**Kick-off: four-wheel outdoor rover with arm**

Inspection and research crews need a remotely driven vehicle that can carry their equipment across rough sites, look around and handle objects. We will build a four-wheel outdoor rover with a seven-axis arm, a two-finger gripper and a lidar. Plan for 150 a year.

**Driving**
- Pass a 1000 mm gateway; base no longer than 900 mm.
- Clear 120 mm obstacles under the belly.
- Reach 1.8 m/s and turn on the spot.
- Climb and hold on a 15 degree ramp, fully loaded.
- Carry 80 kg of equipment, of varying footprint, on top.
- Weigh no more than 80 kg with arm, gripper and lidar.
- Run 3.5 hours per charge, on 36 V to suit our chargers.

**Handling**
- Reach at least 800 mm from the shoulder axis to the tool face.
- Lift 4 kg at mid reach and 2 kg fully stretched for short lifts, gripper included.
- Pick objects off the ground 100 mm ahead of the front wheels.
- Grip objects up to 120 mm wide with 60 N, and keep hold of them when power fails.
- Tool face to ISO 9409-1-50-4-M6.

**Sensing**
- The lidar is chosen: 103.3 mm across, 71.7 mm high, with a central 1/4-20 thread and a 4 mm locating pin 44.45 mm from it.
- It must see at least 300 degrees around the rover with the arm raised.

**Safety, environment and service**
- One stop button halts wheels and arm. The arm must not drop suddenly when its supply is cut.
- The base works outdoors in dust and rain, to IP54.
- The battery is changed in the field without taking the arm or lidar apart.

Processes and suppliers are open.

---

## What the loads ask

I size the drive for 160 kg, the mass limit plus the payload: 1570 N.

- **Ramp:** 1570 × sin 15° = 406 N. On a 182.5 mm wheel radius that is 18.5 N m a wheel, or 37 N m if the rear pair does all the work.
- **Turning on the spot:** the tyres scrub sideways. With friction 0.7, each wheel pushes 0.7 × 1570 × 220 / (2 × 695) = 174 N, or 32 N m. This sets the continuous torque.
- **Uneven ground:** without suspension, two diagonal wheels may carry everything, 785 N each.

## Layout: short wheelbase, wide track

| Choice | Taken | Alternative, and why it loses |
|---|---|---|
| Steering | Four fixed, driven wheels | Steered wheels need four more pivots and drives to turn about the rover's centre |
| Wheelbase | 440 mm, track 695 mm | The longest that fits 900 mm is 535 mm; turning then needs 39 N m |
| Wheel support | Own bearings outside the hull | On the bare 20 mm gearbox shaft, 170 N m gives 217 MPa, reversing every turn |
| Lidar | Ahead of the arm | Behind it, the pedestal hides the way forward |
| Arm joints | Two actuator sizes | Large ones in all three outer joints add 0.8 kg of bought parts and about 6 N m at the shoulder |
| Gripper drive | Worm | Spur gears can be driven back, and drop the object when power fails |
| Arm at power loss | Motors braked electrically | Seven holding brakes add mass and length to the joints |

The battery lies in the middle of the hull between two bulkheads. The wheel motors lie in the end bays, 56 mm apart end to end. Arm and lidar stand 112 mm left of centre, which leaves 292 mm clear between the right side rail and the nearest payload rail.

## Wheels that scrub

Each gear motor gives 34.5 N m continuously and 60 N m at peak. At 105 rpm the tyre runs at 2.0 m/s. A spring-applied brake of 2 N m acts through 30:1, so it holds 60 N m.

The motor drives a hollow axle on two 30 × 47 × 9 bearings, 39 mm apart. The worst moment at the outer bearing is 550 N × 182.5 mm + 785 N × 42 mm = 133 N m. The 30 mm axle with its 20 mm bore and keyway then sees about 70 MPa.

## A top that takes any equipment

A frame of 20 mm slotted rails stands on four posts, so equipment bolts on anywhere along them. Half the payload, 393 N, at the middle of a side rail, with 448 mm between its pins, gives 44 N m and about 62 MPa.

Four M6 screws pin the frame to its posts. Take out the rear two, slacken the front two, unplug arm and lidar, and it tips up on the front pair, away from the antennas. The 400 × 190 mm hatch below passes the 330 × 150 mm battery.

Let go, the tipped frame would fall on the hands in the hatch, so a 350 × 20 × 5 mm stay lies along the left side rail. Its free end swings down to the left rear post and is locked there with that post's own M6 screw, put in from inside. This holds the frame at 46 degrees, whichever way it wants to fall. About 13 kg, with its centre up to 500 mm from the pins, gives 64 N m, or 170 N in the stay, which buckles at about 1300 N. Above the battery's front edge the frame then stands about 145 mm over the deck, and the battery is 97 mm high with its socket.

## Seven joints from two actuators

Reach is 2 × 210.4 + 208.4 + 2 × 105.9 + 61.5 = 902.5 mm.

| Joint | Worst static torque | Available, rated / peak |
|---|---|---|
| Shoulder, 4 kg at mid reach, gripper hanging | 18 N m load + about 17 N m links | 39 / 74 N m |
| Shoulder, 2 kg fully stretched | about 44 N m | 39 / 74 N m |
| Wrist pitch, 4 kg, gripper level | about 14 N m | 9 / 34 N m |

Each actuator has a frameless motor, a 100:1 strain wave gear and a crossed roller bearing. The large motor's 0.5 N m gives 50 N m before gear losses. The reaction passes through a thin wall with strain gauges, so every joint measures its torque. The weakest joint in a large actuator, six M3 screws in the gear ring, holds about 6 × 4 kN × 0.1 × 31 mm = 74 N m by friction. That only just equals the peak, so their tightening matters. Before release, all twelve holes of the ring must get screws, which takes six more threads in the torque support.

Supply, bus and Ethernet run through a slip ring in each hollow shaft. No cable hangs outside the links, and the four roll joints turn endlessly. Flat cables with a service fold join one actuator to the next.

## A hand that keeps its grip

A worm on the tool's axis turns a toothed sector on each finger's crank. The motor's 1.3 N m × 36 × 30% gives 14 N m for both fingers, or 70 N at each 100 mm link. The worm's lead angle is only 4.4 degrees, so it should lock itself. The fingers open to 2 × 100 × sin 44.4° = 140 mm. A spring keeps the pads parallel until an object stops the inner phalanx; then the tip curls round it.

## Power and stopping

The 36 V, 20 Ah pack passes an 80 A fuse and a main switch. A contactor feeds the wheel controllers and the arm's 24 V converter. The stop button trips a safety relay: the drives brake at once, and the contactor drops a second later. A relay in the pedestal then puts 1.5 ohm across the arm's supply, so its back-driven motors resist and it sinks slowly.

Motors, gear sets, bearings, slip rings, battery, wheel controllers, computer, router, camera and connectors are bought. Harness leads cross the battery bay along its side walls, outside the hatch.

## Making 150 a year

Most pieces avoid dedicated tooling. The link shells, joint bands, rims, bumpers and diffusers need it for their shapes.

| Pieces | Material | Process and what it asks |
|---|---|---|
| Hull, deck, cover | Aluminium 5052-H32, 2–5 mm | Laser, bend; the hull is welded, and its top and sides are tapped afterwards |
| Rails, bumpers | Aluminium 6063-T6 | Sawn extrusion; constant section |
| Arm, lidar and joining plates, stay | Aluminium 6061-T6 | Laser; arm and lidar plates countersunk, stay tapped |
| Posts, corners, gripper frame and links | Aluminium 6061-T6 | Milled; cutter-sized inside corners |
| Bearing housings, hubs, pedestal, flange, coupling | Aluminium 6061-T6 | Turned, drilled |
| Axles | Steel C45 | Turned; keyway broached right through |
| Rim halves | Steel DC01, 2 mm | Spun, seam-welded in pairs |
| Bumper brackets | Steel S355, 3 mm | Laser, bend |
| Six link shells | Aluminium A356 | Investment cast, 1.5–1.6 mm walls; collars machined |
| Actuator bodies | Aluminium 7075-T6 | Turned; bearing retainers in stainless 303 |
| Seven joint bands | PC-ABS | Moulded, 0.7 degree draft |
| Light caps, camera shell, connector panel | PA12 | Powder printed |
| Worm; sectors | Stainless 420; phosphor bronze | Turned and hardened; milled |

## Assembly and service

1. Weld, coat and fit out the hull. Lower the wheel motors in and bolt their bearing housings on from outside.
2. Fit electrics and battery, then gaskets, deck, cover and bumpers.
3. Pin on the rail frame, with the stay on it; add lidar and pedestal.
4. Build each actuator on the bench, then fit actuators and shells from the base outward, plugging each cable before its joint closes.
5. Fit flange, camera and gripper; wheels last.

A battery change means removing the payload, two pins, the stay's front screw, two plugs, eight cover screws, the battery plug and four strap nuts. That is slow, but arm and lidar stay assembled. The limp arm would swing as the frame tips, so a lashing strap, which must come with the rover but isn't in the model yet, first ties it to the rails. The stay's rear screw is slackened to let it swing. For that the frame first goes up to about 60 degrees, and then back to 46: there the pivot is only 299 mm above the deck, and the stay reaches 340 mm from it. Someone must hold the tipped frame until both ends of the stay are tight; only then do hands go into the hatch.

## Check against the brief

| Target | Verdict |
|---|---|
| 1000 mm gateway; 900 mm length | Met: 843 and 805 mm |
| 120 mm clearance | Met: 139 mm |
| 1.8 m/s; turn on the spot | Met: 2.0 m/s; turning takes 32 of 34.5 N m at friction 0.7. Grippier ground draws on peak torque, to be tested |
| 15 degree ramp | Motor torque met, using peak torque if only the rear pair grips. Holding torque met: the brakes give 60 N m a wheel, and the rear pair alone needs 37. Traction to be tested |
| 80 kg payload | Met at rest, with both side rails sharing the load, at about 62 MPa; 6063-T6 yields at about 170. Rough-ground shocks to be tested: if they reach 2.7 times the load, the side rails need a heavier section |
| 80 kg mass | Budget 71 kg, with wheel brakes, stop circuit and stiffer plates; the leads and the parts still missing from the model add to that. To be weighed |
| 3.5 h on 36 V | To be tested: 720 Wh allows 206 W on average |
| 800 mm reach | Met: 902.5 mm |
| Ground pick-up | Met: straight ahead of the arm, with the gripper hanging, the wrist pitch axis lies 617 mm from the shoulder axis, and can reach 735 mm. Ahead of the right wheel the gripper must lean |
| 4 kg at mid reach | Missed for long holds with the gripper level, where the wrist exceeds its rating. Wrist pitch must get the large actuator, rated 39 N m, at the cost of about 0.3 kg in bought parts, 2 N m at the shoulder and new wrist shells. With the gripper hanging, the shoulder then carries about 18 + 17 + 2 = 37 of its rated 39 N m; this must be worked out again with the new parts' full mass, and with the gripper level |
| 2 kg fully stretched | Met for short lifts: about 44 N m at the shoulder, or at least 46 with the larger wrist actuator, of 74 at peak |
| 120 mm, 60 N grip | Met: 140 mm, 70 N |
| Grip kept without power | To be tested under vibration |
| Tool face and lidar mount | Met: four M6 on a 50 mm circle, with 63 and 31.5 mm pilots; 1/4-20 screw, with the pin's hole 44.45 mm from it |
| 300 degree view | Met without payload: about 336; pedestal and one antenna hide the rest. Tall equipment beside the lidar hides more, so the lidar needs a riser, whose height and clearance to the arm are still to be worked out |
| Stop; no sudden drop | Circuit provided; sinking speed to be tested |
| Base IP54 | To be tested |
| Battery change | Met |

Three weak spots stay open until the buyer answers. The arm is only IP33 and the gripper IP40, so neither suits heavy rain: must they work in it, they need better seals. The arm cannot hold its pose without power: if slow sinking won't do, it needs holding brakes. Only the tyres cushion the ride: delicate equipment would need damped mounts.

The arm's pitch joints have no hard stops, and that I don't accept: after a control fault two links could close on a hand. Each needs a stop that withstands its peak torque at full speed and leaves room for a hand between the links.

The model below still lacks the joint stops, larger wrist actuator, lidar riser, lashing strap and the six further screws in each large gear ring. I won't release it before all of these are in.

design.py (build123d, millimetres) builds the pieces and their assembly, and ends with product, the parts list, where each made piece names the folder of its shop programs. Its other words: bodies: what moves as one, the first standing still; joins: how the copies of a body hold; joints: a tree, each at 0 in the pose drawn; stops: copies that meet at the end of a range; loops: pins that close a linkage; couples: gears, screws, belts and cables; rolls: how it runs on the floor; springs: their two ends; cables: drawn only; order: each copy with the way it comes from, and how far; show: about six seconds of the product at work; along: threaded on before the wire is fixed; carries: the load of its use; yearly: how many are made in a year; spec: the ratings, loads, sizes and flows of such a product; drives: what moves each axis; tools: tool points with their payload. Part 1 of 4:

FILE: design.py
"""Four-wheel outdoor rover with a seven-axis arm, a two-finger gripper and a lidar.
It is laid out with x across it and its front toward -y, and stands turned by PARKED, with its front toward -x."""
import functools
import math
from collections import defaultdict, namedtuple
from types import SimpleNamespace

from build123d import *


# ------------------------------------------------------------------ sizes: base
WHEELBASE, TRACK, WHEEL_R, TYRE_W = 440, 695, 182.5, 148
HULL_X, HULL_Y, FLOOR_Z, CHINE = 258, 292, 139, 23  # half width, half length, ground clearance, bevel under each end
TUB_T, SIDE_T, TOP_T, BULKHEAD_T, DECK_T = 3, 5, 5, 3, 2  # sheet thicknesses
TUB_BEND, TOP_BEND, DECK_BEND = 4, 8, 2
INNER_X = HULL_X - SIDE_T
DECK_X, DECK_Y, DECK_Z, SKIRT = 265, 251, 322, 50  # the skirt falls at 45 degrees
LIP_Z, POINT_Z, POINT_X = 253, 241, 88
FOAM_T, FOAM_GAP, WASHER_D = 1.5, 1, 10  # gaskets, free and squeezed; each screw clamps through a washer that lies in the foam
WASHER_ROOM = WASHER_D + 0.2
TOP_Z = DECK_Z - DECK_T - FOAM_GAP
TOP_Y = DECK_Y - (DECK_T + FOAM_GAP) * math.tan(math.pi / 8)
BROW_Z = TOP_Z - (HULL_Y - TOP_Y)
WALL_Z = BROW_Z - TOP_T * math.sqrt(2)
BAY, BULKHEAD_Y = (464, 388), 98  # service opening and bulkheads
HATCH, COVER = (400, 190), (440, 230)
COVER_T, TONGUE_X = 4, 225  # a stiff cover, and bulkheads that rise to prop the deck under its gasket
DECK_SPOTS = [(s * x, e * y) for e in (-1, 1) for s in (-1, 1) for x, y in ((20, 201), (107, 201), (200, 201), (65, 218), (150, 218), (245, 40), (245, 120))]
SKIRT_SPOTS = [(87.5 * k, 46) for k in range(-2, 3)] + [(-245, 36), (245, 36)]  # across, and down the slope
COVER_SPOTS = [(x, y) for x in (-210, 0, 210) for y in (-107, 0, 107) if x or y]
ANTENNA_X, ANTENNA_Y, ANTENNA_H = 149, 237, 161
SMA_D, SMA_L, SMA_PITCH, SMA_ROOM = 6.35, 16, 0.706, 10.2  # RP-SMA bulkhead socket, 1/4-36; the deck clears its nut
NAME_PLATE, NAME_PLATE_Y = (36, 22), -224
SIDE_SCREW, WALL_SCREW = (150, 300), (242, 251)
RAIL, RAIL_X, RAIL_Y, RAIL_END, RAIL_TOP = 20, 240, 190, 208, 352
RAIL_Z = RAIL_TOP - RAIL / 2
SLOT_W, SLOT_LIP, SLOT_ROOM, SLOT_DEEP = 6.2, 1.8, 11, 6.1  # 20 series profile, slot 6
PIN_Y, POST_T, POST_FOOT, POST_SCREWS = 224, 13.5, 8, (186, 204)
CORNER_CHEEK, CORNER_WEB, CORNER_KNUCKLE, CORNER_BACK = 4.5, 6, (-12, 2), 34
POST_X = RAIL_X + CORNER_KNUCKLE[1] + POST_T / 2
LOAD_X, LOAD_PITCH, ARM_Y, LIDAR_Y, PLATE_T = 112, 80, 73, -152, 5
ARM_PLATE_X, ARM_PLATE_Y = (-50, RAIL_X + RAIL / 2 - LOAD_X), (-62, RAIL_Y + RAIL / 2 - ARM_Y)  # it also lies on the side rail and the rear rail
LIDAR_PLATE, LIDAR_PLATE_Y, RAIL_SCREW_ROOM = (104, 106), 6.5, 10
PAYLOAD_SPOTS, SIDE_RAIL_SPOTS = [(x * LOAD_PITCH / 2, y * 50) for x in (-1, 1) for y in (-1, 1)], [(RAIL_X - LOAD_X, y * 50) for y in (-1, 1)]
REAR_RAIL_SPOTS = [(x, RAIL_Y - ARM_Y) for x in (0, LOAD_PITCH)]
LIDAR_PLATE_SPOTS = [(s * x, y) for s in (-1, 1) for x, y in ((43, -RAIL_Y - LIDAR_Y), (LOAD_PITCH / 2, 48))]
JOINING_T, JOINING_OUT, JOINING_IN = 3, (10, 30), (20, 40)  # a plate under each end of a payload rail: its screws along the end rail, and along the payload rail
STAY_T, STAY_W, STAY_L, STAY_Y, STAY_GAP = 5, 20, 330, 165, 6  # it lies along the left side rail, far enough out to pass the rail post's outer face
FOOT_SPOTS = [(x * 22.5, y * 22.5) for x in (-1, 1) for y in (-1, 1)]
COVER_PLUGS = {"arm": (LOAD_X + 14, -40, -90, 16), "lidar": (LOAD_X - 16, -20, 90, 12)}  # place, turn and thread of each
LIDAR_R, LIDAR_H, LIDAR_WINDOW, LIDAR_DOWEL = 51.65, 71.7, (18, 54), 44.45
BUMPER_L, BUMPER_Y, BUMPER_Z, LIGHT_H = 500, 348, 179, 16
DIFFUSER_L = BUMPER_L - 2  # it is glued to one cap, and has room to grow toward the other in the sun
BRACKET_X, BRACKET_W, BRACKET_T, BRACKET_Z, BRACKET_SCREWS = 173, 24, 3, (200, 224, 235), (211, 227)
BRACKET_SPLAY, BRACKET_FOOT_X = 35, 232
PLUG_AT = (-134, 221)
PANEL_HOLES = {"stop": (110, 234, 22.3), "reset": (55, 232, 12.2), "switch": (-100, 234, 22.3), "charge": (-45, 226, 16.2)}  # rear wall, above the bumper
BATTERY, STRAP_W, STRAP_T, STRAP_Y, STUD_X = (330, 150, 85), 30, 2, 40, 182
BATTERY_SOCKET, BATTERY_PLUG = (60, 30, 12), (50, 26, 18)
BATTERY_PAD, PAD_R, PAD_T, PAD_GAP, PAD_Y = (320, 20), 3, 4, 3, 55  # two foam strips, free and squeezed by the straps
BATTERY_STOP, BATTERY_STOP_X = (BULKHEAD_Y - BATTERY[1] / 2 - 0.5, 40, 5), 100  # four ribs that hold the battery fore and aft

# wheel drive, along the axle from the hull's outer face
GEARBOX_R, GEARBOX_FLANGE = 35, 20
GEARBOX_L, MOTOR_L, GEARBOX_PILOT, GEARBOX_PCD, SHAFT_R, SHAFT_L = 86, 225, 25, 70, 10, 36
BRAKE_R, BRAKE_L = 32, 40  # the brake and the encoder, under one cap
KEY_W, KEY_L, KEY_Z, KEYWAY_R = 6, 25, 8, 12.8  # DIN 6885
SEAT_GRIP = 0.01  # N7 seat of a ball bearing
WHEEL_BEARING, WHEEL_BEARING_Z, SEAL_R, SEAL_Z = (15, 23.5, 9), (4, 43), 17.5, 54
HOUSING_R, HOUSING_L, HOUSING_FLANGE = 29, 62, (42, 8)
WHEEL_MID = TRACK / 2 - HULL_X
RIM_T, RIM_R, RIM_W, BEAD_R, RIM_BORE, RIM_PCD = 2, 86, 62, 76.2, 26.2, 90  # 6 inch bead seat
RIM_LINE = [(RIM_BORE, RIM_T), (56, RIM_T), (58, 24), (67, 29), (68, 43), (BEAD_R - RIM_T, 48), (BEAD_R - RIM_T, RIM_W), (RIM_R, RIM_W)]
HUB_Z = (WHEEL_MID - RIM_T - 12.5, WHEEL_MID - RIM_T, WHEEL_MID + 2.5)
HUB_R, HUB_PCD, AXLE_FLANGE = 52, 34, (25, 64, HUB_Z[0] + 4.5)
KNOBS, KNOB_H = 20, 4.5
KNOB_ROWS = [(0, 24, 17, 0), (13.5, 27, 18, 0.5), (28, 27, 20, 0), (49, 30, 18, 0.5)]  # lean from the crown, length, width, stagger
CROWN_R, CROWN_ARC, TYRE_BEAD, BEAD_GRIP = 94, 30, (87, 62.5), 1.6

# units on the bulkheads: size, screw, screw pitch, places (end, across, height)
UNITS = {
    "Motor controller": ((123, 83, 25), 4, (108, 68), [(0, 0, 265), (1, 0, 265)]),
    "Computer": ((92, 62, 28), 3, (76, 0), [(0, -130, 265)]),
    "Inertial unit": ((36, 30, 12), 3, (26, 0), [(0, 150, 285)]),
    "Router": ((115, 95, 44), 4, (90, 0), [(1, -130, 258)]),
    "Lidar interface": ((64, 50, 24), 3, (52, 0), [(1, -196, 175)]),
    "Arm converter": ((110, 64, 32), 4, (96, 0), [(1, 0, 180)]),
    "Contactor": ((50, 44, 40), 4, (38, 0), [(1, -130, 175)]),
    "Branch breakers": ((40, 56, 22), 4, (0, 44), [(1, -80, 178)]),
    "Safety relay": ((90, 56, 25), 4, (76, 0), [(1, 165, 176)]),
}
FUSE_HOLDER, FUSE_PITCH, FUSE_AT = (70, 28, 20), (56, 0), (150, 268)  # on the rear bulkhead, inside the battery bay
FAN, FAN_AT = (60, 15, 50), (150, 190)
GROMMET_X, GROMMET_Z, GROMMET_D, PLATE_GROMMET_D = 222, (252, 285), 25, 14  # the leads cross the battery bay along the side walls, outside the hatch
GROMMET_SPOTS = [(s * GROMMET_X, z) for s in (-1, 1) for z in GROMMET_Z]
POWER_BOARD, POWER_BOARD_AT, POWER_BOARD_PITCH, BOARD_T = (120, 90), (132, 255), (110, 80), 1.6

# ------------------------------------------------------------------ sizes: arm
J1_Z, SHOULDER_L, UPPER_L, FOREARM_L, WRIST_L, FLANGE_L = 156.4, 128.4, 210.4, 208.4, 105.9, 61.5
SHOULDER_STEP, STEP = 5.4, 6.4
POSE = (64, -70.2, 30.3, -85.4, 141.5, -47.5, -99.5)  # from straight up
LIMITS = (None, 129, None, 148, None, 120, None)
RATIO = 100

# The two actuators. z = 0 is the middle of the band; the motor lies below it and the gear above. Sizes are radii and heights.
# They have no brakes: when the supply is cut, a relay in the pedestal puts 1.5 ohm across their rail, and the back-driven motors let the arm sink slowly.
LARGE = SimpleNamespace(
    name="Large", skin=44.5, band=14, wall=1.6, seat=40.2, link_z=8.5, link_n=12, link_l=8,
    cross=(25, 33), cross_z=(-2.5, 5.5), deck=-5.5, land=27, retainer=39.6, can=35, can_z=(-33.8, -12),
    stator=(21.5, 30), rim=1.8, stack=(-26.5, -16.5), winding=4.5, rotor=16.5, web=-10.5, front_bearing=-2, cap_pcd=65, cap_m=2.5,
    support=(14, 26.2), support_pcd=36, support_n=12, floor=8, flange=34, flange_z=12, way=22, lead=21.8,
    spline=35, spline_z=(16.5, 24), spigot=(27, 2.5), spline_pcd=62, pitch=25.4, hub=(4.5, 10.45, 12.3), clip=1, boss=(8, 16, 3.9), face=45.3, boss_pcd=24, boss_n=10,
    ring=(31, 35.5), ring_z=(10.8, 13), code=(28, 8.3, 11.3), tie_pcd=75.4, tie_m=2.5, tie_n=12, tie_l=30, tie_z=25,
    cup=(34.2, 27.4, 35.35, 29), dome=(26.5, 28.3, 47, 19.5), end=50,
    rated=39, peak=74, speed=80)
SMALL = SimpleNamespace(
    name="Small", skin=34.5, band=12.5, wall=1.5, seat=30.2, link_z=7.5, link_n=8, link_l=6,
    cross=(20, 25.5), cross_z=(-1.5, 3.5), deck=-4.5, land=21.5, retainer=29.9, can=29, can_z=(-27.3, -11),
    stator=(17.5, 25), rim=1.6, stack=(-20.5, -12.5), winding=4, rotor=13, web=-7.5, front_bearing=-3, cap_pcd=54, cap_m=2,
    support=(10, 19), support_pcd=29, support_n=6, floor=5.5, flange=25, flange_z=8, way=17, lead=18.5,
    spline=25, spline_z=(11.2, 17.2), spigot=(19, 2), spline_pcd=44, pitch=17.78, hub=(4, 7.3, 7.2), clip=0.8, boss=(5.5, 11.5, 3.9), face=34.7, boss_pcd=17, boss_n=6,
    ring=(24, 26.3), ring_z=(10.3, 12.5), code=(22, 4.8, 6.8), tie_pcd=56.4, tie_m=2, tie_n=8, tie_l=25, tie_z=21.5,
    cup=(25.1, 20.5, 26.2, 22), dome=(18.8, 20.5, 37, 19.5), end=39.4,
    rated=9, peak=34, speed=70)
ACTUATORS = (LARGE,) * 4 + (SMALL,) * 3
BAND_T, BAND_SLIT, BAND_DRAFT, BAND_HOOK = 1.4, 1, 0.7, 0.65
COLLAR_Z, COLLAR_PLAY, COLLAR_STOP = 2.3, 0.03, 0.7  # a link's collar slides onto its seat and stops on a rim of this height and width
RING_CLAMP = 0.15  # the crossed roller's outer ring, up to 0.12 under its width, stands proud of its seat
SHIM_T = 0.2  # chosen so that the inner ring stands 0.01 to 0.02 proud: the torque support clamps it and still lies flat on the motor housing
PILOT_PLAY, PILOT_H, FOOT_RIM, WALL_ROOT = 0.01, 1.8, 1.4, 0.5
LEAD_SLEEVE, WINDING_GAP, STATOR_PLAY, READ_GAP = (1.6, 2.1, 7.5), 0.8, 0.025, 0.3
TAIL_D, TAIL_GROOVE, TAIL_NOTCH, TAIL_CHANNEL, TAIL_BEND = 4, (5, 0.7), (7, 3), 6, 0.9  # the gauge circuit's tail is 3.5 wide and has no plug
ROTOR_BEARING, BEARING_LIP, SEAT_PLAY = (5, 9.5, 5), 8.3, 0.01  # 6800 in H7 seats: the front one is bonded, and the rear one floats on a wave washer
WAVE_WASHER, WAVE_T = (7.65, 9.3, 1), 0.25  # as fitted; it is 1.9 high when free, and pushes with 25 N
CAP_T, BOARD_POST, POST_RING, SLIP_RING, LEAD_TUBE = 2.5, 3.3, (14.5, 25), (3.25, 2.25, 28), 1.95
DRIVER_R, GRIP_BOARD_R, DRIVER_PITCH, OUTPUT_BOARD_R, OUTPUT_PITCH, JOINT_BOARD_T = 27, 24.5, 42, 18.5, 30.4, 1.2
BUS_R, OUTPUT_BUS, TOOL_SOCKET_Y = (19.8, 12.4), (9, 9.3), 8  # how far the bus's supply and signal plugs lie from the middle of driver and output board
PLUG_MOUTH, FLAT_T = (4.7, 1), 1.2  # a supply plug's mouth, from its middle and over its board; the flat cable is six 0.5 mm2 leads and two pairs side by side
PEDESTAL_BORE, FOOT_T, FOOT_BOSS, FOOT_PCD, CONTROLLER_R, CONTROLLER_PITCH, CONTROLLER_T = 35.5, 6, 12, 78.6, 34, 56, 2
PANEL, PANEL_Y, PANEL_Z, PANEL_PORTS = (50, 92), 49, 50, (42, 62, 82)  # all three lie above the controller board
CONTROLLER_PLUGS = {"supply": (-12.5, -23.75), "joints": (5.5, -24), "signals": (7.5, -16.5), "brake": (22, -16), "stop": (-4.75, 13.5),
                    "loop": (-3.5, 28.5), "host": (7, 27), "line": (20, 19), "button": (12, 20), "panel": (4.75, 20)}
WRIST_R, FLANGE_R, FLANGE_T, FLANGE_PCD, FLANGE_BORE, FLANGE_PILOT = 36.5, 31.5, 10, 50, 15.75, 6  # ISO 9409-1-50-4-M6
PLUG_WAY = (14, 12.5)  # the bores of flange and coupling, through which camera and gripper are plugged into the tool board
CAMERA_WAY = (6, 48, 52)  # the camera lead's way: across, and its height in the flange and in the pod
WINDOW_T = 1.5
POD, POD_Y, POD_Z, CAMERA = (88, 28.5), -61, (44, 66.5), (76, 17, 14)
NECK_ROWS = [(-26, 50, 46, 21), (-37, 52, 46, 18), (-44, 54, 60, 17), (-52, 56, 76, 17)]  # y, z, width, depth


def barrel(a):
    """The first sections of a link, where it leaves its band: inner y, z; outer y, z; half width; fullness inside and outside."""
    return [(a.band, a.skin, a.band, -a.skin, a.skin, 2, 2), (a.band + 2, a.skin, a.band + 12, 0.2 - a.skin, a.skin - 0.1, 2, 2)]


def mouth(a, length, step):
    """The last section of a link, where it meets the band of its roll joint."""
    return [(step - a.skin, length - a.band, step + a.skin, length - a.band, a.skin, 2, 2)]


KNUCKLE = barrel(LARGE) + [(17.5, 45, 38, -42.3, 44.2, 2, 2), (18.5, 46, 51, -33.5, 43.6, 2, 2.15)]
SHOULDER_ROWS = KNUCKLE + [(19, 47, 60, -16, 43.3, 2, 2.25), (19.3, 48.3, 62.5, 8, 43, 2.1, 2.3), (19, 51, 62, 29, 43, 2.2, 2.4), (16, 58, 61, 48, 43, 2.1, 2.4), (2, 67.5, 60, 65, 43.3, 1.9, 2.3),
                           (-22, 76, 59, 80, 44, 1.9, 2.1), (-37.5, 94, 55.5, 96, 44.5, 2, 2)] + mouth(LARGE, SHOULDER_L, SHOULDER_STEP)
UPPER_ROWS = KNUCKLE + [(19, 47, 59, -16, 42.5, 2, 2.25), (19.3, 48.3, 60.5, 8, 41, 2.1, 2.3), (19.3, 50.5, 59, 32, 38.5, 2.3, 2.3), (18.5, 60, 56, 56, 36, 2.4, 2.4), (14, 86, 51.5, 85, 35, 2.4, 2.4),
                        (6, 113, 48.5, 112, 36.5, 2.3, 2.3), (-12, 138, 48, 138, 39.7, 2.2, 2.2), (-32, 163, 49.7, 163, 43.3, 2, 2), (-37.7, 184, 50.8, 184, 44.4, 2, 2)] + mouth(LARGE, UPPER_L, STEP)
FOREARM_ROWS = KNUCKLE + [(19, 47, 60, -16, 42, 2, 2.25), (19.3, 48.3, 62, 8, 39.5, 2.1, 2.3), (19.5, 50.5, 60.5, 32, 34, 2.3, 2.3), (20, 60, 57.5, 56, 28.5, 2.4, 2.4), (15, 86, 53, 85, 27, 2.4, 2.4),
                          (6, 112, 48, 112, 29, 2.3, 2.3), (-8, 138, 44.5, 138, 31, 2.2, 2.2), (-26.5, 162, 42.3, 162, 33.7, 2, 2), (-28.1, 183, 41.1, 183, 34.5, 2, 2)] + mouth(SMALL, FOREARM_L, STEP)
WRIST_ROWS = barrel(SMALL) + [(16, 35, 33, -33, 34.2, 2, 2), (17, 35.8, 44, -26.5, 33.9, 2, 2.2), (17.5, 36.8, 50.5, -13, 33.4, 2, 2.4), (17.5, 38, 51, 6, 32.6, 2.1, 2.5), (17, 40, 47.5, 26, 31, 2.3, 2.5),
                              (12.5, 45, 42, 44, 30.3, 2.4, 2.4), (-2, 53, 38, 58, 31.3, 2.3, 2.3), (-25, 63, 35.8, 69, 33.3, 2.1, 2.1), (-34, 78, 34.8, 80, 34.4, 2, 2)] + mouth(SMALL, WRIST_L, 0)

# ------------------------------------------------------------------ sizes: gripper (z along the tool, x across the fingers)
GRIP_R, GRIP_BORE, COUPLING_L, COUPLING_FLOOR, GRIP_BASE_Z, GRIP_PCD = 37.5, 32.5, 22, 5, (25.3, 29.3), 70
GRIP_SHOULDER, GRIP_ROOM, GRIP_SPIGOT, GRIP_SCREW_Z = (33.5, 19), 30.5, 2, 20.5  # the base tapers to this radius from this height
CRANK_AT, PHALANX_AT, LINK_L, CRANK_L, CRANK_SET, OPEN = (30.6, 54.9), (12.7, 61.4), 100, 31.8, 55, 44.4
LINK_R, CRANK_R, STOP_L, DRIVE_PIN_L, MILLED_R = 5.5, 7, 8.8, 7.5, 3.1
# Cheeks, frame and palm box the worm in. Each crank's root is a drum that turns between a lip of the frame and one of the palm
DRUM_R, DRUM_GAP, SECTOR_TAIL_R, FRAME_FLOOR, FRAME_LIP, PALM_LIP = 9, 0.25, 4.5, 35, (29, 33), (27.5, 30)
# How far a finger's elbow straightens when it folds round an object. With the hand wide open, the tip meets the outer link at 13, short of dead centre.
CURL, STOP_SLOT = 22, 4.2
COIL_R, COIL_WIRE, COIL_PITCH, COIL_TURNS, COIL_LEGS, COIL_PRELOAD = 3.5, 1.4, 1.45, 7, (8.5, 17), 40  # the elbow's torsion spring
FRAME_Y, CHEEK_T, BODY_X, TOWER_X, PALM_Z, PALM_T = 11.2, 3.8, 42, 17, 73.5, 2.5
FINGER_Y, FORK_Y, TIP_Y, TIP_L, PAD = 13.5, 19.5, 10, 70, (62, 2)
# One self-locking worm on the tool's axis turns a toothed sector on each crank
MODULE, WHEEL_TEETH, SECTOR_TEETH, SECTOR_W, SECTOR_BACKLASH, FIRST_TOOTH = 1.25, 36, 6, 8, 0.15, -7  # with the fingers open, the lowest tooth lies at this angle
SECTOR_R, TOOTH, LEAD = MODULE * WHEEL_TEETH / 2, 360 / WHEEL_TEETH, math.pi * MODULE
WORM_R = CRANK_AT[0] - SECTOR_R
WORM_START = CRANK_AT[1] + SECTOR_R * math.radians(FIRST_TOOTH) - 2 * LEAD
WORM_Z, WORM_NECK, JOURNAL_R, JOURNAL_FLAT = (21, 33, 46.5, 63, 73), 6, 4, 3  # stub, neck, thread and journal; the stub has a flat
THRUST_BEARING, BUSH, TOWER_BORE = (4, 8, 5), (4, 5, 5), 10
WORM_SHIM, WORM_FLOAT = (4, 7, 0.25), 0.05  # DIN 988, on the thrust bearing: chosen so that the worm keeps its end float when the palm is screwed down
SPIGOT_Z = WORM_Z[3] + THRUST_BEARING[2] + WORM_SHIM[2] + WORM_FLOAT
SECTOR_SLOT = (2 * TOWER_X + 10, 10)
GRIP_MOTOR_R, GRIP_MOTOR_L, GRIP_MOTOR_PCD = 26.5, 29, 44

# ------------------------------------------------------------------ holes and features
PITCH = {2: 0.4, 2.5: 0.45, 3: 0.5, 4: 0.7, 5: 0.8, 6: 1, 8: 1.25}
CLEAR = {2: 2.2, 2.5: 2.7, 3: 3.4, 4: 4.5, 5: 5.5, 6: 6.6, 8: 9}
UP, DOWN = (0, 0, 1), (0, 0, -1)
ON_BASE = (Align.CENTER, Align.CENTER, Align.MIN)
Hole = namedtuple("Hole", "at way d depth tap tap_depth sink ream", defaults=(0, 0, 0, 0))


def clear(at, way, m, depth):
    return Hole(at, way, CLEAR[m], depth)


def sunk(at, way, m, depth, below=0.0):
    """A clearance hole for an ISO 10642 head that ends `below` the face."""
    return Hole(at, way, CLEAR[m], depth, sink=2.24 * m + 2 * below)


def tapped(at, way, m, depth):
    return Hole(at, way, m - PITCH[m], depth + 2 * PITCH[m], m, depth)


def polar(r, angle):
    return r * math.cos(math.radians(angle)), r * math.sin(math.radians(angle))


def circle_of(pcd, count, z, start=0):
    return [(*polar(pcd / 2, start + 360 * k / count), z) for k in range(count)]


def radial(r, count, z, start=0):
    """Places round a cylinder, each with the way toward its axis."""
    return [(p, (-p[0] / r, -p[1] / r, 0)) for p in circle_of(2 * r, count, z, start)]


def outline(points, plane=Plane.XY, radii=None):
    """A sketch of straight sides; radii rounds corners by their numbers."""
    with BuildSketch(plane) as sketch:
        Polygon(*points, align=None)
        for k, r in (radii or {}).items():
            fillet(sketch.vertices().sort_by_distance((*points[k], 0))[0], r)
    return sketch.sketch


def slab(points, z0, z1, plane=Plane.XY, radii=None, mode=Mode.ADD):
    extrude(outline(points, plane.offset(z0), radii), z1 - z0, dir=plane.z_dir, mode=mode)


def block(x, y, z, mode=Mode.ADD):
    with Locations((min(x), min(y), min(z))):
        Box(abs(x[1] - x[0]), abs(y[1] - y[0]), abs(z[1] - z[0]), align=Align.MIN, mode=mode)


def disc(r, z0, z1, spots=((0, 0),), plane=Plane.XY, mode=Mode.ADD):
    with Locations(*[plane.location * Pos(p[0], p[1], min(z0, z1)) for p in spots]):
        Cylinder(r, abs(z1 - z0), align=ON_BASE, mode=mode)


def turned(points, radii=None, mode=Mode.ADD):
    revolve(outline(points, Plane.XZ, radii), Axis.Z, mode=mode)


def stepped(*steps):
    """One side of a turned profile from (radius, z0, z1) steps."""
    return [p for r, z0, z1 in steps for p in ((r, z0), (r, z1))]


def eased(points, corners, c=0.3):
    """The profile with a lead-in chamfer at the corners given."""
    out = []
    for k, p in enumerate(points):
        near = (points[k - 1], points[(k + 1) % len(points)])
        out += [tuple(a + (b - a) * c / math.dist(p, q) for a, b in zip(p, q)) for q in near] if k in corners else [p]
    return out


@functools.cache
def hole_shape(d, depth, tap, tap_depth, sink, ream):
    r = (ream or d) / 2
    side = [(sink / 2, 0), (r, sink / 2 - r)] if sink else [(tap / 2, 0), (tap / 2, tap_depth), (r, tap_depth)] if tap else [(r, 0)]
    with BuildPart(mode=Mode.PRIVATE) as bit:
        turned([(0, 0), *side, (r, depth), (0, depth + 0.6 * r)])
    return bit.part


def drill(holes):
    if holes:
        add([Plane(h.at, z_dir=h.way).location * hole_shape(*h[2:]) for h in holes], mode=Mode.SUBTRACT)


def folded(line, t, r, plane):
    """The section of bent sheet: one face follows the line, and the metal lies to its right."""
    ways = [(Vector(b) - Vector(a)).normalized() for a, b in zip(line, line[1:])]
    back, radii = [], {}
    for k, p in enumerate(line):
        a, b = ways[max(k - 1, 0)], ways[min(k, len(ways) - 1)]
        q = Vector(p) + Vector(a.Y + b.Y, -a.X - b.X) * (t / (1 + a.dot(b)))
        back.append((q.X, q.Y))
        if 0 < k < len(ways):
            radii[k], radii[2 * len(line) - 1 - k] = (r, r + t) if a.cross(b).Z > 0 else (r + t, r)
    return outline([*line, *back[::-1]], plane, radii)


def make_ring(r0, r1, z0, z1):
    with BuildPart() as part:
        disc(r1, z0, z1)
        disc(r0, z0, z1, mode=Mode.SUBTRACT)
    return part.part


def make_turned(profile, holes=()):
    with BuildPart() as part:
        turned(profile)
        drill(holes)
    return part.part


# ------------------------------------------------------------------ standard parts
CAP_HEAD = {2: (3.8, 1.5), 2.5: (4.5, 2), 3: (5.5, 2.5), 4: (7, 3), 5: (8.5, 4), 6: (10, 5), 8: (13, 6)}  # head, key
SMALL_KEY = {2: 1.3, 2.5: 1.5, 3: 2, 4: 2.5, 5: 3, 6: 4}


def make_screw(kind, m, length):
    r = m / 2
    if kind == "Cap":
        head, key, top = [(r, 0), (CAP_HEAD[m][0] / 2, 0), (CAP_HEAD[m][0] / 2, 0.9 * m), (CAP_HEAD[m][0] / 2 - 0.1 * m, m)], CAP_HEAD[m][1], m
    elif kind == "Button":
        head, key, top = [(r, 0), (0.95 * m, 0), (0.95 * m, 0.1 * m), (0.75 * m, 0.35 * m), (0.42 * m, 0.55 * m)], SMALL_KEY[m], 0.55 * m
    elif kind == "Countersunk":
        head, key, top = [(r, -0.62 * m), (1.12 * m, 0)], SMALL_KEY[m], 0
    else:
        head, key, top = [(r, 0)], r, 0
    with BuildPart() as part:
        turned([(0, -length), (0.8 * r, -length), (r, 0.2 * r - length), *head, (0, top)])
        with BuildSketch(Plane.XY.offset(top)):
            RegularPolygon(key / 2, 6, major_radius=False)
        extrude(amount=-0.45 * m, mode=Mode.SUBTRACT)
    return part.part


def hexagon(flats, z0, z1):
    slab([polar(flats / math.sqrt(3), 60 * k) for k in range(6)], z0, z1)


def make_nut(m, flats, height):
    with BuildPart() as part:
        hexagon(flats, 0, height)
        disc(m / 2, 0, height, mode=Mode.SUBTRACT)
    return part.part


def make_dowel(d, length):
    return make_turned([(0, 0), (0.4 * d, 0), (d / 2, 0.1 * d), (d / 2, length - 0.1 * d), (0.4 * d, length), (0, length)])


def make_o_ring(bore, cord):
    with BuildPart() as part:
        Torus((bore + cord) / 2, cord / 2)
    return part.part


def make_bearing_ring(size, outer):
    """The balls are drawn as a ridge on the outer ring, which runs in the inner ring's raceway"""
    r0, r1, width = size
    race, balls = r0 + 0.32 * (r1 - r0), r0 + 0.23 * (r1 - r0)
    back = r1 if outer else r0
    return make_turned([(back, width), (back, 0), *stepped((race, 0, 0.35 * width), (balls, 0.35 * width, 0.65 * width), (race, 0.65 * width, width))])


def make_clinch_nut():
    """Closed at its far end, so that no water follows the screw."""
    # Pressed in, it makes the sheet flow into a groove round its shank, which is drawn plain
    return make_turned([(2.5, -0.9), (NUT_D / 2, -0.9), (NUT_D / 2, 0), (4, 0), (4, 10.2), (0, 10.2), (0, 8), (2.5, 8)])


def make_lock_nut():
    with BuildPart() as part:
        hexagon(8, 0, 4.7)
        disc(3.6, 4.7, 6.2)
        disc(2.5, 0, 6.2, mode=Mode.SUBTRACT)
    return part.part


def make_slot_nut():
    with BuildPart() as part:
        slab([(-2.9, 1.2), (2.9, 1.2), (2.9, 0), (5.2, 0), (5.2, -1.4), (3.2, -3.4), (-3.2, -3.4), (-5.2, -1.4), (-5.2, 0), (-2.9, 0)], -5, 5, Plane.YZ)
        disc(2.5, -4, 2, mode=Mode.SUBTRACT)
    return part.part


# ------------------------------------------------------------------ hull and deck
def end_wall(end):
    """The outer face of the front (0) or rear (1) wall; its y is the height."""
    return Rot(0, 0, 180 * end) * Pos(0, -HULL_Y, 0) * Rot(90, 0, 0)


def skirt_spots(below=0.0):
    """The skirt screws, `below` the deck's outer face, each with its way in."""
    s = math.sqrt(0.5)
    return [((x, e * (DECK_Y + (down - below) * s), DECK_Z - (down + below) * s), (0, -e * s, -s)) for e in (-1, 1) for x, down in SKIRT_SPOTS]


POST_SPOTS = [(s * POST_X, e * y) for s in (-1, 1) for e in (-1, 1) for y in POST_SCREWS]
ANTENNA_SPOTS = [(-ANTENNA_X, ANTENNA_Y), (ANTENNA_X, ANTENNA_Y)]
BRACKET_SPOTS = [(s * BRACKET_X, z) for s in (-1, 1) for z in BRACKET_SCREWS]
STUD_SPOTS = [(s * STUD_X, e * STRAP_Y) for e in (-1, 1) for s in (-1, 1)]
STUD_HOLES = [Hole((*p, FLOOR_Z + TUB_T), DOWN, 5, TUB_T + 1) for p in STUD_SPOTS]
NUT_D = 6.4  # drilled, since the laser doesn't hold a clinch nut's size
BRACKET_NUT_HOLES = [Hole((x, e * HULL_Y, z), (0, -e, 0), NUT_D, TUB_T + 1) for e in (-1, 1) for x, z in BRACKET_SPOTS]
WALL_HOLES = [tapped((s * WALL_SCREW[0], e * HULL_Y, WALL_SCREW[1]), (0, -e, 0), 3, TUB_T + 1) for e in (-1, 1) for s in (-1, 1)]
COVER_NUT_HOLES = [Hole((*p, DECK_Z), DOWN, NUT_D, DECK_T + 1) for p in COVER_SPOTS]
TOP_HOLES = ([tapped((*p, TOP_Z), DOWN, 5, TOP_T + 2) for p in DECK_SPOTS + POST_SPOTS] + [tapped(*s, 5, TOP_T + 2) for s in skirt_spots(DECK_T + FOAM_GAP)]
             + [Hole((*p, TOP_Z), DOWN, 6.5, TOP_T + 1) for p in ANTENNA_SPOTS])
SIDE_HOLES = [tapped((s * SIDE_SCREW[0], SIDE_SCREW[1], SIDE_T), DOWN, 5, SIDE_T + 2) for s in (-1, 1)]


def mirrored(half):
    """A line that runs on through its mirror image."""
    return half + [(-u, z) for u, z in half[::-1]]


TUB_LINE = mirrored([(HULL_Y, WALL_Z), (HULL_Y, FLOOR_Z + CHINE), (HULL_Y - CHINE, FLOOR_Z)])
TOP_LINE = mirrored([(-HULL_Y - TOP_T * math.sqrt(0.5), BROW_Z - TOP_T * math.sqrt(0.5)), (-TOP_Y, TOP_Z)])
DECK_LINE = mirrored([(-DECK_Y - SKIRT, POINT_Z - 5), (-DECK_Y - SKIRT, DECK_Z - SKIRT), (-DECK_Y, DECK_Z)])
STRAP_X = BATTERY[0] / 2 + STRAP_T + 1
STRAP_LINE = mirrored([(-STUD_X - 12, STRAP_T), (-STRAP_X, STRAP_T), (-STRAP_X, BATTERY[2] + PAD_GAP + STRAP_T)])


def make_hull_tub():
    with BuildPart() as part:
        extrude(folded(TUB_LINE, TUB_T, TUB_BEND, Plane.YZ), INNER_X, both=True)
        for end in (0, 1):
            disc(6.1, -TUB_T, 0, [PLUG_AT], Plane(end_wall(end)), Mode.SUBTRACT)
        for x, z, d in PANEL_HOLES.values():
            disc(d / 2, -TUB_T, 0, [(x, z)], Plane(end_wall(1)), Mode.SUBTRACT)
        drill(STUD_HOLES + BRACKET_NUT_HOLES + WALL_HOLES)
    return part.part


def make_side_wall():
    half = [(HULL_Y - CHINE, FLOOR_Z), (HULL_Y, FLOOR_Z + CHINE), (HULL_Y, WALL_Z), (TOP_Y - TOP_T * math.tan(math.pi / 8), TOP_Z - TOP_T)]
    corner = {0: TUB_BEND + TUB_T, 1: TUB_BEND + TUB_T, 3: TOP_BEND}
    with BuildPart() as part:
        slab(mirrored(half), 0, SIDE_T, radii=corner | {7 - k: r for k, r in corner.items()})
        for y in (-WHEELBASE / 2, WHEELBASE / 2):
            disc(GEARBOX_PILOT + 0.1, 0, SIDE_T, [(y, WHEEL_R)], mode=Mode.SUBTRACT)
            disc(CLEAR[6] / 2, 0, SIDE_T, [(y + p[0], WHEEL_R + p[1]) for p in circle_of(GEARBOX_PCD, 4, 0, 45)], mode=Mode.SUBTRACT)
        drill(SIDE_HOLES)
    return part.part


def window(size, z0, z1, r=10, at=(0, 0), mode=Mode.SUBTRACT):
    with BuildSketch(Plane.XY.offset(z0)) as sketch:
        with Locations(at):
            RectangleRounded(*size, r)
    extrude(sketch.sketch, z1 - z0, mode=mode)


def make_hull_top():
    """It lies on the side walls, so that their seams run along the hull's sides and leave its face flat; its threads are cut after welding."""
    with BuildPart() as part:
        extrude(folded(TOP_LINE, TOP_T, TOP_BEND, Plane.YZ), HULL_X, both=True)
        window(BAY, TOP_Z - TOP_T, TOP_Z, 6)
        drill(TOP_HOLES)
    return part.part


def corners(pitch, at=(0, 0)):
    return sorted({(at[0] + s * pitch[0] / 2, at[1] + e * pitch[1] / 2) for s in (-1, 1) for e in (-1, 1)})


STANDOFF_HOLES = [Hole((*p, BULKHEAD_T), DOWN, 4.2, BULKHEAD_T + 1) for p in corners(POWER_BOARD_PITCH, POWER_BOARD_AT)]


def make_bulkhead(end):
    with BuildPart() as part:
        block((-INNER_X, INNER_X), (FLOOR_Z + TUB_T, TOP_Z - TOP_T), (0, BULKHEAD_T))
        block((-TONGUE_X, TONGUE_X), (TOP_Z - TOP_T, DECK_Z - DECK_T), (0, BULKHEAD_T))
        disc(GROMMET_D / 2, 0, BULKHEAD_T, GROMMET_SPOTS, mode=Mode.SUBTRACT)
        for size, m, pitch, places in UNITS.values():
            for at in [p[1:] for p in places if p[0] == end]:
                disc(CLEAR[m] / 2, 0, BULKHEAD_T, corners(pitch, at), mode=Mode.SUBTRACT)
        if end:
            disc(CLEAR[4] / 2, 0, BULKHEAD_T, corners(FUSE_PITCH, FUSE_AT), mode=Mode.SUBTRACT)
            drill(STANDOFF_HOLES)
        else:
            disc(5.5, 0, BULKHEAD_T, [(FAN_AT[0] + x, FAN_AT[1] + y) for x, y, z in circle_of(41, 9, 0)], mode=Mode.SUBTRACT)  # the fan's grille
            disc(CLEAR[4] / 2, 0, BULKHEAD_T, corners((FAN[2], FAN[2]), FAN_AT), mode=Mode.SUBTRACT)
    return part.part


def make_deck():
    lip_y, low = DECK_LINE[-1]
    edge = [(DECK_X, LIP_Z + 6), (DECK_X - 6, LIP_Z), (POINT_X, LIP_Z)]
    with BuildPart() as part:
        extrude(folded(DECK_LINE, DECK_T, DECK_BEND, Plane.YZ), DECK_X, both=True)
        slab([(-DECK_X, low), (DECK_X, low), *edge, (0, POINT_Z), *[(-x, z) for x, z in edge[::-1]]], -lip_y, lip_y, Plane.XZ, {5: 20}, Mode.SUBTRACT)
        window(HATCH, DECK_Z - DECK_T, DECK_Z)
        for r, spots in ((CLEAR[5] / 2, DECK_SPOTS + POST_SPOTS), (SMA_ROOM / 2, ANTENNA_SPOTS)):
            disc(r, DECK_Z - DECK_T, DECK_Z, spots, mode=Mode.SUBTRACT)
        drill([clear(*s, 5, DECK_T + 1) for s in skirt_spots()] + COVER_NUT_HOLES)
    return part.part


def make_panel(size, t, holes=(), opening=None, r=8, at=(0, 0)):
    """A flat piece with round corners; holes: (diameter, places)."""
    with BuildPart() as part:
        window(size, 0, t, r, at, Mode.ADD)
        if opening:
            window(opening, 0, t)
        for d, spots in holes:
            disc(d / 2, 0, t, spots, mode=Mode.SUBTRACT)
    return part.part


def make_deck_gasket():
    return make_panel((2 * HULL_X, 2 * TOP_Y - 8), FOAM_T, [(WASHER_ROOM, DECK_SPOTS + POST_SPOTS), (SMA_ROOM, ANTENNA_SPOTS)], BAY, 4)


def make_skirt_gasket():
    return make_panel((2 * HULL_X, 30), FOAM_T, [(WASHER_ROOM, [(x, -down) for x, down in SKIRT_SPOTS])], r=3, at=(0, -41))


def make_cover_gasket():
    return make_panel(COVER, FOAM_T, [(WASHER_ROOM, COVER_SPOTS)], HATCH)


def make_cover():
    return make_panel(COVER, COVER_T, [(CLEAR[5], COVER_SPOTS), *[(m + 0.2, [(x, y)]) for x, y, turn, m in COVER_PLUGS.values()]])


def make_name_plate():
    return make_panel(NAME_PLATE, 1, r=2)


def make_battery_pad():
    return make_panel(BATTERY_PAD, PAD_T, r=PAD_R)


def make_battery_stop():
    reach, height, t = BATTERY_STOP
    with BuildPart() as part:
        slab([(0, 0), (reach, 0), (reach, height - 10), (reach - 6, height), (0, height)], 0, t)
    return part.part


def make_battery_strap():
    with BuildPart() as part:
        extrude(folded(STRAP_LINE, STRAP_T, STRAP_T, Plane.XZ), STRAP_W / 2, both=True)
        disc(CLEAR[6] / 2, 0, STRAP_T, [(-STUD_X, 0), (STUD_X, 0)], mode=Mode.SUBTRACT)
    return part.part


# ------------------------------------------------------------------ rails and bumpers
def slotted_side(turn):
    """One side of a 20 series profile with its slot."""
    h, w, room = RAIL / 2, SLOT_W / 2, SLOT_ROOM / 2
    half = [(h - 0.6, h), (w + 1.2, h), (w, h - 1.2), (w, h - SLOT_LIP), (room, h - SLOT_LIP), (room, h - SLOT_DEEP + 2.7), (room - 2.7, h - SLOT_DEEP)]
    c, s = polar(1, turn)
    return [(x * c - y * s, x * s + y * c) for x, y in mirrored(half)]


RAIL_SECTION = [p for turn in (0, 90, 180, 270) for p in slotted_side(turn)]
LIGHT_TOP = RAIL / 2 + LIGHT_H
LIGHT_ROOM = [(-10, 12.6), (-8.8, 12.6), (-8.8, 11.4), (-6.9, 11.4), (-6.9, 12.6), (8, 12.6)]
LIGHT_MID = (RAIL / 2 + LIGHT_TOP) / 2
BUMPER_SECTION = ([(10, LIGHT_TOP - 0.6), (9.4, LIGHT_TOP), (-9.4, LIGHT_TOP), (-10, LIGHT_TOP - 0.6)] + [(y, 2 * LIGHT_MID - z) for y, z in LIGHT_ROOM] + LIGHT_ROOM[::-1]
                  + [p for turn in (90, 180, 270) for p in slotted_side(turn)])
DIFFUSER_SECTION = [(-10, 12.8), (-8.6, 12.8), (-8.6, 11.6), (-7.1, 11.6)]
DIFFUSER_SECTION += [(y, 2 * LIGHT_MID - z) for y, z in DIFFUSER_SECTION[::-1]]
RAIL_CORE = 4.2
RAIL_HALF = {"side": RAIL_END, "end": RAIL_X - RAIL / 2, "payload": RAIL_Y - RAIL / 2}


PAYLOAD_X = (LOAD_X - LOAD_PITCH / 2, LOAD_X + LOAD_PITCH / 2)


def rail_holes(kind):
    ends = [tapped((s * RAIL_HALF[kind], 0, 0), (-s, 0, 0), 5, 18) for s in (-1, 1)]
    across = {"side": (-RAIL_Y, RAIL_Y), "end": PAYLOAD_X, "payload": ()}[kind]
    return ends * (kind != "side") + [clear((x, -RAIL / 2, 0), (0, 1, 0), 5, RAIL) for x in across]


def make_rail(kind):
    with BuildPart() as part:
        slab(RAIL_SECTION, -RAIL_HALF[kind], RAIL_HALF[kind], Plane.YZ)
        disc(RAIL_CORE / 2, -RAIL_HALF[kind], RAIL_HALF[kind], plane=Plane.YZ, mode=Mode.SUBTRACT)
        drill(rail_holes(kind))
        if kind == "end":  # counterbores, so that the heads bear on the profile's core
            disc(RAIL_SCREW_ROOM / 2, RAIL / 2 - SLOT_DEEP, RAIL / 2, [(x, 0) for x in PAYLOAD_X], Plane.XZ, Mode.SUBTRACT)
    return part.part


def make_bumper():
    with BuildPart() as part:
        slab(BUMPER_SECTION, -BUMPER_L / 2, BUMPER_L / 2, Plane.YZ)
        disc(RAIL_CORE / 2, -BUMPER_L / 2, BUMPER_L / 2, plane=Plane.YZ, mode=Mode.SUBTRACT)
        drill(BUMPER_HOLES)
    return part.part


BUMPER_HOLES = [Hole((-232, RAIL / 2, LIGHT_MID), (0, -1, 0), 8, 3)]


def make_diffuser():
    with BuildPart() as part:
        slab(DIFFUSER_SECTION, -DIFFUSER_L / 2, DIFFUSER_L / 2, Plane.YZ)
    return part.part


def make_light_strip():
    with BuildPart() as part:
        block((-222, 240), (7.5, 8), (LIGHT_MID - 5, LIGHT_MID + 5))
        with Locations(*[(10 * k - 216, 6.7, LIGHT_MID) for k in range(46)]):
            Box(5, 1.6, 5)
    return part.part


def make_light_cap():
    with BuildPart() as part:
        window((RAIL, LIGHT_H), 0, 1.5, 0.8, mode=Mode.ADD)
        block((-5, 5), (-5.35, 5.35), (-6, 0))
    return part.part


def bracket_line(side):
    """The bracket seen from above: its plate on the hull, the splayed web and its foot on the bumper."""
    front, root = RAIL / 2 - BUMPER_Y + BRACKET_T, BRACKET_W / 2 + 3
    tip = root + (-HULL_Y - front) * math.tan(math.radians(BRACKET_SPLAY))
    line = [(-BRACKET_W / 2, -HULL_Y), (root, -HULL_Y), (tip, front), (BRACKET_FOOT_X - BRACKET_X + 10, front)]
    return [(side * x, y) for x, y in line[::side]]


def make_bumper_bracket(side):
    low, (plate, web, top) = BUMPER_Z - RAIL / 2, BRACKET_Z
    start, root, tip, end = bracket_line(1)
    length = math.dist(root, tip)
    gusset = [(-40, plate), (4, plate), (length - 14, low), (length + 40, low), (length + 40, low + RAIL), (length - 4, low + RAIL), (4, web), (-40, web)]
    with BuildPart() as part:
        extrude(folded(bracket_line(1), BRACKET_T, BRACKET_T, Plane.XY.offset(low)), top - low, dir=UP)
        way = (Vector(tip) - Vector(root)).normalized()
        slab(gusset, -40, 40, Plane(root, x_dir=way, z_dir=way.cross(Vector(UP))), mode=Mode.INTERSECT)
        block((start[0], -start[0] - 2), (-HULL_Y - BRACKET_T, -HULL_Y), (web, top))
        drill([clear((0, -HULL_Y, z), (0, -1, 0), 5, BRACKET_T + 1) for z in BRACKET_SCREWS] + [clear((BRACKET_FOOT_X - BRACKET_X, end[1], BUMPER_Z), (0, -1, 0), 5, BRACKET_T + 1)])
        if side < 0:
            mirror(about=Plane.YZ, mode=Mode.REPLACE)
    return part.part


POST_HOLES = [sunk((y, POST_FOOT, 0), (0, -1, 0), 5, POST_FOOT + 1) for y in POST_SCREWS] + [clear((PIN_Y, RAIL_Z - DECK_Z, POST_T / 2), DOWN, 6, POST_T + 1)]

CORNER_SCREW = sunk((RAIL_Y - RAIL_END, 0, RAIL / 2 + CORNER_CHEEK), DOWN, 5, CORNER_CHEEK + 1)
CORNER_HOLES = [CORNER_SCREW, tapped((PIN_Y - RAIL_END, 0, CORNER_KNUCKLE[1]), DOWN, 6, 16)]


def make_rail_post():
    """Its head is round about the pin, so that the rail frame tips up on either pair of pins."""
    r = PIN_Y - RAIL_END - CORNER_WEB - 0.5
    back, top = PIN_Y - r, RAIL_Z + r - DECK_Z
    with BuildPart() as part:
        slab([(178, 0), (243, 0), (229, top), (back, top), (back, POST_FOOT), (178, POST_FOOT)], -POST_T / 2, POST_T / 2, radii={2: 3, 3: r, 4: 3.2})
        drill(POST_HOLES)
    return part.part


def make_rail_corner():
    h, pin = RAIL / 2, PIN_Y - RAIL_END
    with BuildPart() as part:
        block((-CORNER_BACK, CORNER_WEB), (-h, h), (h, h + CORNER_CHEEK))
        block((0, CORNER_WEB), (-h, h), (CORNER_KNUCKLE[0], h))
        block((0, pin), (-h, h), CORNER_KNUCKLE)
        disc(h, *CORNER_KNUCKLE, [(pin, 0)])
        drill(CORNER_HOLES)
    return part.part


ARM_PLATE_HOLES = [sunk((*p, PLATE_T), DOWN, 5, PLATE_T + 1) for p in PAYLOAD_SPOTS + SIDE_RAIL_SPOTS + REAR_RAIL_SPOTS]
LIDAR_PLATE_HOLES = [sunk((*p, PLATE_T), DOWN, 5, PLATE_T + 1) for p in LIDAR_PLATE_SPOTS]


def make_arm_plate():
    size, middle = zip(*[(b - a, (a + b) / 2) for a, b in (ARM_PLATE_X, ARM_PLATE_Y)])
    with BuildPart() as part:
        add(make_panel(size, PLATE_T, [(CLEAR[6], FOOT_SPOTS), (PLATE_GROMMET_D, [(0, 0)])], r=5, at=middle))
        drill(ARM_PLATE_HOLES)
    return part.part


JOINING_SPOTS = [(u, 0) for u in JOINING_OUT] + [(0, v) for v in JOINING_IN]


def make_joining_plate():
    rim, out, inward = RAIL / 2, JOINING_OUT[1] + RAIL / 2, JOINING_IN[1] + RAIL / 2
    with BuildPart() as part:
        slab([(-rim, -rim), (out, -rim), (out, rim), (rim, inward), (-rim, inward)], 0, JOINING_T, radii=dict.fromkeys(range(5), 3))
        disc(CLEAR[5] / 2, 0, JOINING_T, JOINING_SPOTS, mode=Mode.SUBTRACT)
    return part.part


STAY_SPOTS = [(0, 0), (STAY_L - 20, 0)]
STAY_HOLES = [tapped((STAY_L, 0, STAY_T), DOWN, 6, STAY_T + 1)]


def make_stay():
    """It holds the tipped rail frame: it turns on its first screw, and its thread takes the rear post's pin screw from inside."""
    with BuildPart() as part:
        add(make_panel((STAY_L + STAY_W, STAY_W), STAY_T, [(CLEAR[5], STAY_SPOTS)], at=(STAY_L / 2, 0)))
        drill(STAY_HOLES)
    return part.part


def make_lidar_plate():
    with BuildPart() as part:
        add(make_panel(LIDAR_PLATE, PLATE_T, [(CLEAR[6], [(0, 0)]), (4.3, [(0, LIDAR_DOWEL)])], r=5, at=(0, LIDAR_PLATE_Y)))  # 1/4-20 camera screw
        drill(LIDAR_PLATE_HOLES)
    return part.part


# ------------------------------------------------------------------ wheel drives
HOUSING_HOLES = [clear(p, DOWN, 6, HOUSING_FLANGE[1] + 1) for p in circle_of(GEARBOX_PCD, 4, HOUSING_FLANGE[1], 45)]
AXLE_HOLES = [tapped(p, DOWN, 6, 9.5) for p in circle_of(HUB_PCD, 5, AXLE_FLANGE[2], 36)]
HUB_SCREWS = [clear(p, DOWN, 6, 14) for p in circle_of(HUB_PCD, 5, HUB_Z[2], 36)]
HUB_HOLES = HUB_SCREWS + [tapped(p, DOWN, 8, 15.5) for p in circle_of(RIM_PCD, 3, HUB_Z[1], 60)]
RIM_HOLES = [clear(p, DOWN, 8, RIM_T + 1) for p in circle_of(RIM_PCD, 3, RIM_T, 60)]
VALVE_Z = 16
VALVE_R = RIM_LINE[1][0] + 2 * (VALVE_Z - RIM_T) / 22
VALVE_WAY = (22 / math.hypot(22, 2), 0, -2 / math.hypot(22, 2))
VALVE_HOLE = Hole((VALVE_R + 3 * VALVE_WAY[0], 0, VALVE_Z + 3 * VALVE_WAY[2]), tuple(-v for v in VALVE_WAY), 8.3, 5)
CIRCLIP_GROOVE = (14.3, WHEEL_BEARING_Z[0] - 1.6, WHEEL_BEARING_Z[0])  # DIN 471


def housing_profile():
    r, width = WHEEL_BEARING[1] - SEAT_GRIP, WHEEL_BEARING[2]
    a, b = WHEEL_BEARING_Z[0] + width, WHEEL_BEARING_Z[1]
    outside = stepped((GEARBOX_PILOT, -1.3, 0), (HOUSING_FLANGE[0], 0, HOUSING_FLANGE[1]), (HOUSING_R, HOUSING_FLANGE[1], HOUSING_L))
    return eased(outside + stepped((r, HOUSING_L, b), (r - 2, b, a), (r, a, -1.3)), (0, 3, 5, 6, 11), 0.5)


def axle_profile():
    r, shoulder = WHEEL_BEARING[0] + 0.005, WHEEL_BEARING_Z[1] + WHEEL_BEARING[2]
    outside = stepped((r, 0.3, CIRCLIP_GROOVE[1]), CIRCLIP_GROOVE, (r, CIRCLIP_GROOVE[2], shoulder), (SEAL_R, shoulder, AXLE_FLANGE[1]), (AXLE_FLANGE[0] - 0.02, *AXLE_FLANGE[1:]))
    return eased(outside + stepped((SHAFT_R + 0.02, AXLE_FLANGE[2], 0.3)), (0, 6, 9, 11), 0.6)


def hub_profile():
    outside = stepped((HUB_R, *HUB_Z[:2]), (RIM_BORE - 0.2, *HUB_Z[1:]))
    return eased(outside + [(0, HUB_Z[2]), (0, AXLE_FLANGE[2])] + stepped((AXLE_FLANGE[0], AXLE_FLANGE[2], HUB_Z[0])), (0, 1, 3, 7), 0.6)


def make_bearing_housing():
    return make_turned(housing_profile(), HOUSING_HOLES)


def make_axle():
    with BuildPart() as part:
        turned(axle_profile())
        block((0, KEYWAY_R), (-KEY_W / 2, KEY_W / 2), (0, AXLE_FLANGE[2]), Mode.SUBTRACT)
        drill(AXLE_HOLES)
    return part.part


def make_hub():
    return make_turned(hub_profile(), HUB_HOLES)


def rim_section():
    return folded(RIM_LINE, RIM_T, 3, Plane.XZ)


def make_rim_half(valve):
    with BuildPart() as part:
        revolve(rim_section(), Axis.Z)
        drill(RIM_HOLES + [VALVE_HOLE] * valve)
    return part.part


def make_tyre():
    shoulder_r = (TYRE_W / 2 - polar(CROWN_R, CROWN_ARC)[1]) / (1 - polar(1, CROWN_ARC)[1])

    def skin(lean):
        """The point of the carcass whose normal leans so far from the crown."""
        bend = min(abs(lean), CROWN_ARC)
        p = Vector(WHEEL_R - KNOB_H - CROWN_R, 0) + polar(CROWN_R - shoulder_r, bend) + polar(shoulder_r, abs(lean))
        return p.X, math.copysign(p.Y, lean)

    inside = [TYRE_BEAD, (RIM_R + 0.3, RIM_W - RIM_T), (BEAD_R + 3.2, RIM_W - RIM_T), (BEAD_R - BEAD_GRIP, RIM_W - RIM_T - 4.8), (BEAD_R - BEAD_GRIP, 51), (88, 54), (102, 65), (122, 68), (146, 60), (163, 40), (172, 14)]
    with BuildPart() as part:
        with BuildSketch(Plane.XZ):
            with BuildLine():
                ThreePointArc(skin(-CROWN_ARC), skin(0), skin(CROWN_ARC))
                for s in (-1, 1):
                    ThreePointArc(skin(s * CROWN_ARC), skin(s * 60), skin(s * 90))
                    TangentArc(skin(s * 90), (TYRE_BEAD[0], s * TYRE_BEAD[1]), tangent=(-1, 0))
                Polyline(inside + [(r, -w) for r, w in inside[::-1]])
            make_face()
        revolve(axis=Axis.Z)
        knobs = []
        for lean, length, width, stagger in KNOB_ROWS:
            shape = [(-length / 2, 0), (-length / 4, -width / 2), (length / 3, -width / 2), (length / 2, 0), (length / 3, width / 2), (-length / 4, width / 2)]
            with BuildPart(mode=Mode.PRIVATE) as knob:
                extrude(outline(shape, Plane.XY.offset(-3.5)), 3.5 + KNOB_H - lean / 16, taper=8)
            for t in {-lean, lean}:
                face = Plane((skin(t)[0], 0, skin(t)[1]), x_dir=(0, 1, 0), z_dir=(polar(1, t)[0], 0, polar(1, t)[1]))
                knobs += [Rot(0, 0, 360 * (k + stagger) / KNOBS) * face.location * knob.part for k in range(KNOBS)]
        add(knobs)
    return part.part


def make_valve():
    return make_turned([(0, -22), (3.8, -22), (3.8, -12), (4.15, -10), (4.15, -3), (4.8, -0.7), (4.15, -0.4), (4.15, 2.3), (6.5, 2.3), (6.5, 5), (0, 5)])


GEARBOX_HOLES = [tapped(p, DOWN, 6, 16) for p in circle_of(GEARBOX_PCD, 4, -SIDE_T, 45)]


def make_gear_motor_case():
    with BuildPart() as part:
        disc(GEARBOX_R - 0.5, -SIDE_T - GEARBOX_L, -SIDE_T)
        disc(GEARBOX_PILOT, -SIDE_T, -1.5)
        for z0, z1 in ((-SIDE_T - GEARBOX_FLANGE, -SIDE_T), (BRAKE_L - MOTOR_L, -SIDE_T - GEARBOX_L)):
            window((2 * GEARBOX_R,) * 2, z0, z1, 10, mode=Mode.ADD)
        disc(BRAKE_R, -SIDE_T - MOTOR_L, BRAKE_L - MOTOR_L)
        disc(SHAFT_R + 0.03, -30, 0, mode=Mode.SUBTRACT)
        disc(SHAFT_R + 4.03, -30, -24, mode=Mode.SUBTRACT)
        drill(GEARBOX_HOLES)
    return part.part


def key_shape(mode=Mode.ADD):
    with BuildSketch(Plane.YZ.offset(SHAFT_R - 3.5)) as sketch:
        with Locations((0, KEY_Z + KEY_L / 2)):
            SlotOverall(KEY_L, KEY_W, rotation=90)
    extrude(sketch.sketch, KEY_W, mode=mode)


def make_gear_motor_shaft():
    with BuildPart() as part:
        turned([(0, -30), *stepped((SHAFT_R + 4, -30, -24), (SHAFT_R, -24, SHAFT_L - 1)), (SHAFT_R - 1, SHAFT_L), (0, SHAFT_L)])
        key_shape(Mode.SUBTRACT)
    return part.part


def make_key():
    with BuildPart() as part:
        key_shape()
    return part.part


def make_circlip(groove, width, t):
    with BuildPart() as part:
        add(make_ring(groove[0], groove[0] + width, 0, t))
        block((-groove[0] - width, 0), (-t, t), (0, t), Mode.SUBTRACT)
    return part.part


def make_shaft_seal():
    r = WHEEL_BEARING[1]
    return make_turned([(r, 0), (r, 7), (SEAL_R, 7), (SEAL_R, 1.5), (SEAL_R + 1.5, 1.5), (SEAL_R + 1.5, 5.5), (r - 1.5, 5.5), (r - 1.5, 0)])


# ------------------------------------------------------------------ bought units of the base
def unit_holes(name):
    return [tapped((*p, 0), UP, UNITS[name][1], 7) for p in corners(UNITS[name][2])]
